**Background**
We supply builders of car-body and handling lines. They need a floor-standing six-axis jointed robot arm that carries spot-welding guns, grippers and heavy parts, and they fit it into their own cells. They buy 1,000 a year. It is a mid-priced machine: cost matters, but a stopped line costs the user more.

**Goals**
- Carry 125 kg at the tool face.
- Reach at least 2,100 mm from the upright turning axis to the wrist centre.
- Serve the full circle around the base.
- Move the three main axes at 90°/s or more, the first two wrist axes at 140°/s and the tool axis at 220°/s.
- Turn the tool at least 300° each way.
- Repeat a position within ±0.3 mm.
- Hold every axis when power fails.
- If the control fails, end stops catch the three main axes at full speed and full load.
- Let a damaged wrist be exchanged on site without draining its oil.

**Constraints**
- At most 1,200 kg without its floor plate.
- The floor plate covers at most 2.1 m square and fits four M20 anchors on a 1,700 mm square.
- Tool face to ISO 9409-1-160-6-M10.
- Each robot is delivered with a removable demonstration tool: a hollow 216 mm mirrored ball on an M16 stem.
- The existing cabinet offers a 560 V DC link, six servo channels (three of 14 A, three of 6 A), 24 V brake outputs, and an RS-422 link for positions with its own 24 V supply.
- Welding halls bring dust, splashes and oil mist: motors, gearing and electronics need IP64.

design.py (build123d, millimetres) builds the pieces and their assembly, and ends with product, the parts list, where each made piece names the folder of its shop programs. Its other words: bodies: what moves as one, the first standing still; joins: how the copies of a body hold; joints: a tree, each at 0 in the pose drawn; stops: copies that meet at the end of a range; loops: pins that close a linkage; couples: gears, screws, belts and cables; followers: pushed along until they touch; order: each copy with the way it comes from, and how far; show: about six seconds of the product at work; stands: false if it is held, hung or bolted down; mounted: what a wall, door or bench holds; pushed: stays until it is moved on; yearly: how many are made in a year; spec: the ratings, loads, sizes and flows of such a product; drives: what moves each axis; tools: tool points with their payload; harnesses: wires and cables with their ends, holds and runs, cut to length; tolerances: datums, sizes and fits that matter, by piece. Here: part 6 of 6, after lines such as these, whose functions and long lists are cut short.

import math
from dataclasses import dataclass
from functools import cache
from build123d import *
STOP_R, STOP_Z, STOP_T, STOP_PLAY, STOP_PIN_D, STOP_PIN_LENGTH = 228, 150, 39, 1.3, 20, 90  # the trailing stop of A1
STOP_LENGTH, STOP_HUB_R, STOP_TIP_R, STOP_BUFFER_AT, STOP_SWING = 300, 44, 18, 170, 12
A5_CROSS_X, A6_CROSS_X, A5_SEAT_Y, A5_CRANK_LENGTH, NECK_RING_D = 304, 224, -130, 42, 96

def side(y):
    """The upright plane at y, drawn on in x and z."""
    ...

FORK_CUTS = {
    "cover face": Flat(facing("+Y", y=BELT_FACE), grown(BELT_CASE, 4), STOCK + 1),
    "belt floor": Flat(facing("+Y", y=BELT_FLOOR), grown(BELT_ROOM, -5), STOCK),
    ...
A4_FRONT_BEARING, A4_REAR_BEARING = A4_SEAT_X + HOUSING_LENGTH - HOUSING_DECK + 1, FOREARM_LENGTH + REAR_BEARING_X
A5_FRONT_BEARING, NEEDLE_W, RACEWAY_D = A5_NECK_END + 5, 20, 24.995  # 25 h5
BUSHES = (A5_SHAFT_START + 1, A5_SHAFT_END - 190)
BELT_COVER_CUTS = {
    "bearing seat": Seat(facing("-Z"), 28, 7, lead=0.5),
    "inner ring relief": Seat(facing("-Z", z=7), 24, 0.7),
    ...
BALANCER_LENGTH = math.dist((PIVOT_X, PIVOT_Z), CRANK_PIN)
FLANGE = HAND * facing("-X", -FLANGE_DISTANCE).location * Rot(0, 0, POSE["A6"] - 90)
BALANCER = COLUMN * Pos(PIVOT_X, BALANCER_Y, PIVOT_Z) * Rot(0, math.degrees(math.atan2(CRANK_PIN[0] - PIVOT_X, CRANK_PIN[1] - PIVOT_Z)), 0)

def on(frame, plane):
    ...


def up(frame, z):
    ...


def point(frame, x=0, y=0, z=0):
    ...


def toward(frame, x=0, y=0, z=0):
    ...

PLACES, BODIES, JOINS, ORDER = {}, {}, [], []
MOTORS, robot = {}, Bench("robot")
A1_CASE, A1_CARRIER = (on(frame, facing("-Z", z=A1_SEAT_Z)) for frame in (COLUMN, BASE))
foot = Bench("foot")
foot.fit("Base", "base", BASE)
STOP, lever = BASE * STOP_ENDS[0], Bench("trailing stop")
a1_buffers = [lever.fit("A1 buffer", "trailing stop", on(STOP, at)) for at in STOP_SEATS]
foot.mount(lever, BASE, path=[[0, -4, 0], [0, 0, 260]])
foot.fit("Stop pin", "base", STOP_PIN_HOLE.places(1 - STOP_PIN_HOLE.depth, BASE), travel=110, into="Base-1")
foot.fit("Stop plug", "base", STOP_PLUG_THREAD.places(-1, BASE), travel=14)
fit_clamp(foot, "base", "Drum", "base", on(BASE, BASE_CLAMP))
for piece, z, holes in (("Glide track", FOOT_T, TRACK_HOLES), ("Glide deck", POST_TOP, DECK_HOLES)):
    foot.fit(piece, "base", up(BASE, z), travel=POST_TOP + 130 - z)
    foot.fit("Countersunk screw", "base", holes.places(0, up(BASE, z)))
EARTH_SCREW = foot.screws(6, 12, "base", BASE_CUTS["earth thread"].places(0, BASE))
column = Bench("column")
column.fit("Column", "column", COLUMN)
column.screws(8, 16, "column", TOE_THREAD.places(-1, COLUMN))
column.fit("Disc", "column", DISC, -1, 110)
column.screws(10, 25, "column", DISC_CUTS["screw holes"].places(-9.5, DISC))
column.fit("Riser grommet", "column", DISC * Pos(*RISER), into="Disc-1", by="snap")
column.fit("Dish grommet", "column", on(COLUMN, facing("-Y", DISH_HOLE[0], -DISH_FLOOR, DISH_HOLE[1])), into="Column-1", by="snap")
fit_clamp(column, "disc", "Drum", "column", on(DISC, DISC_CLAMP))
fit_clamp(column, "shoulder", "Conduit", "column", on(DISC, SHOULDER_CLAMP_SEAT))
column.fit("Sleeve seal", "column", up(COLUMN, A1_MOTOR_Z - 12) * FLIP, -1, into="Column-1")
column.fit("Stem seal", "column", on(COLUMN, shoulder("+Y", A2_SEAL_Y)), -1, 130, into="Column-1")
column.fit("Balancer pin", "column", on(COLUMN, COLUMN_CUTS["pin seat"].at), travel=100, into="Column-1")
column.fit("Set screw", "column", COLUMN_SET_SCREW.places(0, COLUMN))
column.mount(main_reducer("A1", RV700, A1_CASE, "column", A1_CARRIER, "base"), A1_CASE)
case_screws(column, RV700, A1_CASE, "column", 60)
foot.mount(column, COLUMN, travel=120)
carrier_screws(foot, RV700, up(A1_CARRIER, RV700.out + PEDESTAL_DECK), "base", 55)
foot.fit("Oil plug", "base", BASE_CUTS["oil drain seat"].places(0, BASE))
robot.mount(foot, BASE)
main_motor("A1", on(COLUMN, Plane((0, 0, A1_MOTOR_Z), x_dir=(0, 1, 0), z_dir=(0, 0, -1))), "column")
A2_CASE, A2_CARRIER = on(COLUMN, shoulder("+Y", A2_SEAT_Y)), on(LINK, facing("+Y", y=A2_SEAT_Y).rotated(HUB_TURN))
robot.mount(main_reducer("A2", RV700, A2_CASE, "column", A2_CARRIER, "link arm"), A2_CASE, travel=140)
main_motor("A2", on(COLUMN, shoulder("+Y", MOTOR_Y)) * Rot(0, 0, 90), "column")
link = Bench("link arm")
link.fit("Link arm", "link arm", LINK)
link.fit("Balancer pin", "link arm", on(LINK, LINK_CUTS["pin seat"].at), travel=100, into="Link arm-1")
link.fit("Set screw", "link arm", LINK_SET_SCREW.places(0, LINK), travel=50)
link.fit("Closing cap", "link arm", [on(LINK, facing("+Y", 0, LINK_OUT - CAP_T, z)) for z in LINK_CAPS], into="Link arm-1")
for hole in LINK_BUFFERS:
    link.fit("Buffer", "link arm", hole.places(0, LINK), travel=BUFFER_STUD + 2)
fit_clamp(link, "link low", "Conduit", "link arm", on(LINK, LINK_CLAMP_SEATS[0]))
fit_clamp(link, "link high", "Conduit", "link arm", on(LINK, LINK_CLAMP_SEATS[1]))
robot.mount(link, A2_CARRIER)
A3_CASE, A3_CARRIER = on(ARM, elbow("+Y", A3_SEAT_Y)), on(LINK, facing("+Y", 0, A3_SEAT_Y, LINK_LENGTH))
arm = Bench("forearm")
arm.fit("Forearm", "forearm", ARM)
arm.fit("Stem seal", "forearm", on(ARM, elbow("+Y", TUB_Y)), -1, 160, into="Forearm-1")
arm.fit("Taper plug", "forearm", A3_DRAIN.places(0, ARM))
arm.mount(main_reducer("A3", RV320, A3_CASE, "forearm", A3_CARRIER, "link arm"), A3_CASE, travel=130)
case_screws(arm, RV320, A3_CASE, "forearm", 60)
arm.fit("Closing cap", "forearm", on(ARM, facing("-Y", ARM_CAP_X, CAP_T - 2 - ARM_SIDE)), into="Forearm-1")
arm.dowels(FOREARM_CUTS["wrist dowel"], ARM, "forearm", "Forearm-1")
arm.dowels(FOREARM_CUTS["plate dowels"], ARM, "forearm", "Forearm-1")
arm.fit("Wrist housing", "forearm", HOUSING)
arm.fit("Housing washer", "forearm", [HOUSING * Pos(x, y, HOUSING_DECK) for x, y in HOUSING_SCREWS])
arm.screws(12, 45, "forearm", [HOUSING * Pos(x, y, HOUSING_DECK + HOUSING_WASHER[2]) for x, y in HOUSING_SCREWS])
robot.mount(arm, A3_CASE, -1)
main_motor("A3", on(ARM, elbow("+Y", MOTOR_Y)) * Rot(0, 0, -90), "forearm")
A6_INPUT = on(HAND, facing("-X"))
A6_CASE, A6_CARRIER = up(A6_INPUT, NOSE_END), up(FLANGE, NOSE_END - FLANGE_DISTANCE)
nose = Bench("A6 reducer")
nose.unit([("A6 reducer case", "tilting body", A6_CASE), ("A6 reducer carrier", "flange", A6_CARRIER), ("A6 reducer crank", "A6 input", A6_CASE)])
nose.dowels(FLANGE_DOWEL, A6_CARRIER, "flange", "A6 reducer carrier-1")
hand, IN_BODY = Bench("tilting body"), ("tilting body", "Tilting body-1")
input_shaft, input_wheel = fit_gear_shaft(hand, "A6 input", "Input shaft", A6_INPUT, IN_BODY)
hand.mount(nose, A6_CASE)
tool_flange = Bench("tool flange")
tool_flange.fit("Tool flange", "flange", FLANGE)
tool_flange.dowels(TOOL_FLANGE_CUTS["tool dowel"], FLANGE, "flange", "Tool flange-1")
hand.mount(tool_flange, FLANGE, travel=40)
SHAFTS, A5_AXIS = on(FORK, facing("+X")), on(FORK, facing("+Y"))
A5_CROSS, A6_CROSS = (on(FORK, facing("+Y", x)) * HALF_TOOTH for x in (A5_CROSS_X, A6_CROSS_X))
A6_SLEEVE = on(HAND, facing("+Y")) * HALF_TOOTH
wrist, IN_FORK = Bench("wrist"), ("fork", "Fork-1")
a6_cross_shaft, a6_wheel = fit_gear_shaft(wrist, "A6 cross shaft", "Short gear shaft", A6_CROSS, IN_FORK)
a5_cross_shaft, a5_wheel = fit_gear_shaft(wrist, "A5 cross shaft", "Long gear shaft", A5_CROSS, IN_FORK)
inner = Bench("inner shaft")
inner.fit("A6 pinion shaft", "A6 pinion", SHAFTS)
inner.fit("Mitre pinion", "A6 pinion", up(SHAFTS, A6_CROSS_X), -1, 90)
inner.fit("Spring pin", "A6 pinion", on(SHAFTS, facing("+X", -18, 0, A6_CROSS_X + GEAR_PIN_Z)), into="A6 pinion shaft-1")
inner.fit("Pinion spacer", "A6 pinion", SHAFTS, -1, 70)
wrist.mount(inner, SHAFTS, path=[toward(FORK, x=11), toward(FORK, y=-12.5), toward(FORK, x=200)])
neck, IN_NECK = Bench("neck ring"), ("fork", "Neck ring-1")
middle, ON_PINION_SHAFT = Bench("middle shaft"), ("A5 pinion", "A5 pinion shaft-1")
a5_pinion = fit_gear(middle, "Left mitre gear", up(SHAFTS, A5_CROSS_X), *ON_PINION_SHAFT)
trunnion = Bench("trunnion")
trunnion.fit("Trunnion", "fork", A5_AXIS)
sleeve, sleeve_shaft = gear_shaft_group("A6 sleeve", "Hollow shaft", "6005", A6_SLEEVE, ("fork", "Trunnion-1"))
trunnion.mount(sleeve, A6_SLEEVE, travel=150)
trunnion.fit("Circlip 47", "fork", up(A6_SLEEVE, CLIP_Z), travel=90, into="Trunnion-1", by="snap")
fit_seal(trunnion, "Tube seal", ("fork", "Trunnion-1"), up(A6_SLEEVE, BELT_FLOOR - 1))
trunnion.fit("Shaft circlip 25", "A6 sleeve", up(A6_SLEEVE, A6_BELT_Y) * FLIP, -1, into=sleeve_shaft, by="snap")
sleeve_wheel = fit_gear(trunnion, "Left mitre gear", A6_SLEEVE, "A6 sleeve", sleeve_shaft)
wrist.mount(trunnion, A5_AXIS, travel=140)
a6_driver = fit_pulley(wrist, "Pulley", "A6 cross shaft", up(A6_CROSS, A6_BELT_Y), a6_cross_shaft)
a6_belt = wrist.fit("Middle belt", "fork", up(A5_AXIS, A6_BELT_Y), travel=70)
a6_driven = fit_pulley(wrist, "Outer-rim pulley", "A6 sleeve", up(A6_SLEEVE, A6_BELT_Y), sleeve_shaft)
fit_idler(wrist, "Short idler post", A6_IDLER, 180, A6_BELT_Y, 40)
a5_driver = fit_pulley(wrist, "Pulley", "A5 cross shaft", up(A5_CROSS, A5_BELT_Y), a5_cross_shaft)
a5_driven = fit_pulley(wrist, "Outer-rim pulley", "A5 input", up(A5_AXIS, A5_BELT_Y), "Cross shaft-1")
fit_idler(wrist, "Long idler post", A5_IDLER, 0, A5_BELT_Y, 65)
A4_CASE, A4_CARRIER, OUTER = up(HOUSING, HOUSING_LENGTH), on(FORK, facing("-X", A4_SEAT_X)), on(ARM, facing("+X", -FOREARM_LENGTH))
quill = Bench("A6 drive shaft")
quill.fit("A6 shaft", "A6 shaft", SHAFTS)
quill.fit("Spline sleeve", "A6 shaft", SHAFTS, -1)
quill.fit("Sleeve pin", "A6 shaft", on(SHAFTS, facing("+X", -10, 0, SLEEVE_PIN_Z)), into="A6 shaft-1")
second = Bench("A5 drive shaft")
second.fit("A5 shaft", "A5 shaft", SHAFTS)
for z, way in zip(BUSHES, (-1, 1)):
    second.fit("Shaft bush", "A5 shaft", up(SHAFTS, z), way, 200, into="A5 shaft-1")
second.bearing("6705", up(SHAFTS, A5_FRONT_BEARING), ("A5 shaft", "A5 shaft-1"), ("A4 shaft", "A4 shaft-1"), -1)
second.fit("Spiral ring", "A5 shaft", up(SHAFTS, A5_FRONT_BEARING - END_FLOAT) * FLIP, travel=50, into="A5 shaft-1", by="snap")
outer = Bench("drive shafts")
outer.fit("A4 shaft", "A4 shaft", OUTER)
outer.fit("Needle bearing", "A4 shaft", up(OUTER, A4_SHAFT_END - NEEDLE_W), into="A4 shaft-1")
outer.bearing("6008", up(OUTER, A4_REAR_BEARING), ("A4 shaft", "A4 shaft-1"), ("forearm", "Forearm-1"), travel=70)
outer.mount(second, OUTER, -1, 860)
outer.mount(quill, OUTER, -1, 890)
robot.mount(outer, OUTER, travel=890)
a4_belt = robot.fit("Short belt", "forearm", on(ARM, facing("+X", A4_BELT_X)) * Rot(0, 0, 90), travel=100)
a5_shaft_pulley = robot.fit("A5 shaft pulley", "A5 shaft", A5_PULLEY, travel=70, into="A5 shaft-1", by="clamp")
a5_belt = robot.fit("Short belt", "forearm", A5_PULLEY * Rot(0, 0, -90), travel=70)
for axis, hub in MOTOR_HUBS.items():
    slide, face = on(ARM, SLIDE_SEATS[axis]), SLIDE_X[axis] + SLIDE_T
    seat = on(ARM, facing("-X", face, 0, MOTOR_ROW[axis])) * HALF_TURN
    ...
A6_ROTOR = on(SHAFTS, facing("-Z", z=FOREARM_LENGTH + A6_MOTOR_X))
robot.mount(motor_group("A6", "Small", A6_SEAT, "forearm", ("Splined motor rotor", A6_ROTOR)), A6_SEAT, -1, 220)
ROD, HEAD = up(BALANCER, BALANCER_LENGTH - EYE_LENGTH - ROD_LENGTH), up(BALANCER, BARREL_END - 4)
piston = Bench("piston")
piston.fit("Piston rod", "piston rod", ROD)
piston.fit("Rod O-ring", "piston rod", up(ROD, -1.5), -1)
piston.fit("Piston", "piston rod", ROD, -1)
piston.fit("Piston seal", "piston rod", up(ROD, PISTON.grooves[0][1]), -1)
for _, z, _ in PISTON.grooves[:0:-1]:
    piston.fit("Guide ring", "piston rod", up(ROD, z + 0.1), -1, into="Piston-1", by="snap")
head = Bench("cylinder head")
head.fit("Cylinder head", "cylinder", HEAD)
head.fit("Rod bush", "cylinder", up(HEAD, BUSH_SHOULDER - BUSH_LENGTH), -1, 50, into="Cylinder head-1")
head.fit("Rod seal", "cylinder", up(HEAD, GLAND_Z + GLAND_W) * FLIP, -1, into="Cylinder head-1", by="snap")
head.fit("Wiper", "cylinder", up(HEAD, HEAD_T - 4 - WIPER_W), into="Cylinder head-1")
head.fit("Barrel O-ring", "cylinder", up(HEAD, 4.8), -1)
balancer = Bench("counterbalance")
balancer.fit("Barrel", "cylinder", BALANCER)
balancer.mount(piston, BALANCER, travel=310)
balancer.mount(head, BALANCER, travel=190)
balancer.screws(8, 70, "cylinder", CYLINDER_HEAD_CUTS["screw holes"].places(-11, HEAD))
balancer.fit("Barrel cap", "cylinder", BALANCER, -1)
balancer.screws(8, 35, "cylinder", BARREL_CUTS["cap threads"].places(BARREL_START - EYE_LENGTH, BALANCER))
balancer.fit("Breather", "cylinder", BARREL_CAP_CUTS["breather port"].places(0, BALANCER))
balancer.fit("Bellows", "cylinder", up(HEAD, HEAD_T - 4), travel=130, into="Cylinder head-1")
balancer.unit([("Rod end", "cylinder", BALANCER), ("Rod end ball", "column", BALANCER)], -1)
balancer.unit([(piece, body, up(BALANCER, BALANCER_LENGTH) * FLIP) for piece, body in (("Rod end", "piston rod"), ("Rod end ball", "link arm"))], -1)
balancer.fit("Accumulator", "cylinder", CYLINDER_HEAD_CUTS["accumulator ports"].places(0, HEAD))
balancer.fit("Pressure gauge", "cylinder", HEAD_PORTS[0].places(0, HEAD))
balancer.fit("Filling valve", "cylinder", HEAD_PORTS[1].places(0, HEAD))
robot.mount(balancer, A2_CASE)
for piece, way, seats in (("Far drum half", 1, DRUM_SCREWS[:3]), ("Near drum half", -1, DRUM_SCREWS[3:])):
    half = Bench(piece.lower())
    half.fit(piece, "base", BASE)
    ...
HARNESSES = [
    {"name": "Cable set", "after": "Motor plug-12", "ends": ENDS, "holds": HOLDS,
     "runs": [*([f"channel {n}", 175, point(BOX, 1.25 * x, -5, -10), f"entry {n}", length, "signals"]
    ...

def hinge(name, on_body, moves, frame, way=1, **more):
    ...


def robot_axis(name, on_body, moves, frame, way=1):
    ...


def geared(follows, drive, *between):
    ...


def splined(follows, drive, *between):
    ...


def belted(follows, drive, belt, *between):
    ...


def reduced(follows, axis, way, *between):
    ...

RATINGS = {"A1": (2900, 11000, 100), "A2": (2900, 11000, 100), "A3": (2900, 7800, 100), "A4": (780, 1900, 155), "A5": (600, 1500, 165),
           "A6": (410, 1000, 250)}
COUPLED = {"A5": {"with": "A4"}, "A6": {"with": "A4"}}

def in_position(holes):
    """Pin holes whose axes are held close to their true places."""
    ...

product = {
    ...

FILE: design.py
    "joints": [
        robot_axis("A1", "base", "column", A1_CASE, -1),
        robot_axis("A2", "column", "link arm", A2_CASE, -1),
        robot_axis("A3", "link arm", "forearm", A3_CASE, -1),
        robot_axis("A4", "forearm", "fork", A4_CASE),
        robot_axis("A5", "fork", "tilting body", A5_AXIS, -1),
        robot_axis("A6", "tilting body", "flange", A6_CASE),
        hinge("A1 rotor", "column", "A1 rotor", MOTORS["A1"][0], -1),
        hinge("A2 rotor", "column", "A2 rotor", MOTORS["A2"][0], -1),
        hinge("A3 rotor", "forearm", "A3 rotor", MOTORS["A3"][0], -1),
        hinge("A4 crank", "forearm", "A4 crank", A4_CASE),
        hinge("A4 shaft", "forearm", "A4 shaft", up(OUTER, A4_FRONT_BEARING), -1),
        hinge("A4 rotor", "forearm", "A4 rotor", MOTORS["A4"][0]),
        hinge("A5 input", "fork", "A5 input", A5_AXIS),
        hinge("A5 cross shaft", "fork", "A5 cross shaft", A5_CROSS),
        hinge("A5 pinion", "fork", "A5 pinion", up(SHAFTS, A5_CROSS_X)),
        hinge("A5 shaft", "fork", "A5 shaft", up(SHAFTS, A5_FRONT_BEARING)),
        hinge("A5 rotor", "forearm", "A5 rotor", MOTORS["A5"][0], -1),
        hinge("A6 input", "tilting body", "A6 input", A6_INPUT),
        hinge("A6 sleeve", "tilting body", "A6 sleeve", A6_SLEEVE),
        hinge("A6 cross shaft", "fork", "A6 cross shaft", A6_CROSS),
        hinge("A6 pinion", "fork", "A6 pinion", up(SHAFTS, A6_CROSS_X)),
        # these two and the A5 shaft run in the forearm, but count from the fork
        hinge("A6 shaft", "fork", "A6 shaft", up(SHAFTS, BUSHES[0])),
        hinge("A6 rotor", "fork", "A6 rotor", A6_ROTOR, -1),
        hinge("trailing stop", "base", "trailing stop", up(STOP, STOP_T / 2), -1, range=[0, 2 * STOP_SWING]),
        # A2 moves the cylinder and its rod, which meet no stop of their own; the two ranges enclose that travel
        hinge("cylinder", "column", "cylinder", on(BALANCER, side(0)), range=[-25, 25]),
        {"name": "stroke", "type": "slide", "on": "cylinder", "moves": "piston rod", "at": point(ROD), "axis": toward(ROD, z=1), "range": [-1, 230]},
    ],
    "stops": [{"joint": "trailing stop", "at": end, "between": [name, "Base-1"]} for end, name in zip((0, 2 * STOP_SWING), a1_buffers)],
    "followers": [{"joint": "trailing stop", "between": ["Trailing stop-1", "Column-1"], "pushed": True}],
    "loops": [{"between": ["piston rod", "link arm"], "at": point(BALANCER, z=BALANCER_LENGTH), "axis": toward(BALANCER, y=1)}],
    "couples": [
        reduced("A1 rotor", "A1", -1, "A1 input gear-1", "A1 reducer carrier-1"),
        reduced("A2 rotor", "A2", 1, "A2 input gear-1", "A2 reducer carrier-1"),
        reduced("A3 rotor", "A3", -1, "A3 input gear-1", "A3 reducer carrier-1"),
        reduced("A4 crank", "A4", 1, "A4 reducer crank-1", "A4 reducer carrier-1"),
        splined("A4 shaft", "A4 crank", "A4 shaft-1", "A4 reducer crank-1"),
        belted("A4 rotor", "A4 shaft", a4_belt, "Motor pulley-1", "A4 shaft pulley-1"),
        reduced("A5 input", "A5", -1, "A5 reducer crank-1", "A5 reducer carrier-1"),
        belted("A5 cross shaft", "A5 input", "Long belt-1", a5_driver, a5_driven),
        geared("A5 pinion", "A5 cross shaft", a5_pinion, a5_wheel),
        splined("A5 shaft", "A5 pinion", "A5 shaft-1", "A5 pinion shaft-1"),
        belted("A5 rotor", "A5 shaft", a5_belt, "A5 motor pulley-1", a5_shaft_pulley),
        reduced("A6 input", "A6", 1, "A6 reducer crank-1", "A6 reducer carrier-1"),
        geared("A6 sleeve", "A6 input", sleeve_wheel, input_wheel),
        belted("A6 cross shaft", "A6 sleeve", a6_belt, a6_driver, a6_driven),
        geared("A6 pinion", "A6 cross shaft", "Mitre pinion-1", a6_wheel),
        splined("A6 shaft", "A6 pinion", "Spline sleeve-1", "A6 pinion shaft-1"),
        splined("A6 rotor", "A6 shaft", "Splined motor rotor-1", "A6 shaft-1"),
    ],
    "drives": [{"joint": axis, "by": MOTORS[axis][1][:2], "rated": rated, "peak": peak, "speed": speed, "brake": True, **COUPLED.get(axis, {})}
               for axis, (rated, peak, speed) in RATINGS.items()],
    "tools": [{"on": "Tool flange-1", "at": point(FLANGE), "payload_kg": 125}],
    "harnesses": HARNESSES,
    "order": ORDER,
    "tolerances": {"Fork": in_position(FORK_CUTS["cover pins"]), "Belt cover": in_position(BELT_COVER_CUTS["pin holes"])},
    "show": [{"move": {"A1": -40, "A2": 42, "A3": -20, "A4": -45, "A5": -17, "A6": 0}, "seconds": 1.2},
             {"move": {"A1": 30, "A2": -15, "A3": -50, "A4": 60, "A5": -100, "A6": 180}, "seconds": 1.4},
             {"move": {"A1": 150, "A2": 55, "A3": -50, "A4": 135, "A5": -126, "A6": 350}, "seconds": 1.6},
             {"move": {"A1": 0, "A2": 0, "A3": 0, "A4": 0, "A5": 0, "A6": 0}, "seconds": 1.9}],
    "stands": False,
    "mounted": ["Floor plate-1"],  # its four M20 anchors belong to the floor
    "spec": {"grams": 975000 + 1130000 + 3500,  # robot, floor plate and tool
             "ip": 64,  # of motors, gear rooms and resolver box; the drum is open
             "volts": 560, "mates": [["Tool flange-1", "PCD 160"]],
             "loads": [{"in": "Barrel-1", "bar": 160}, {"on": "Tool flange-1", "newtons": 1230, "way": [0, 0, -1], "at": point(FLANGE)}]},
}
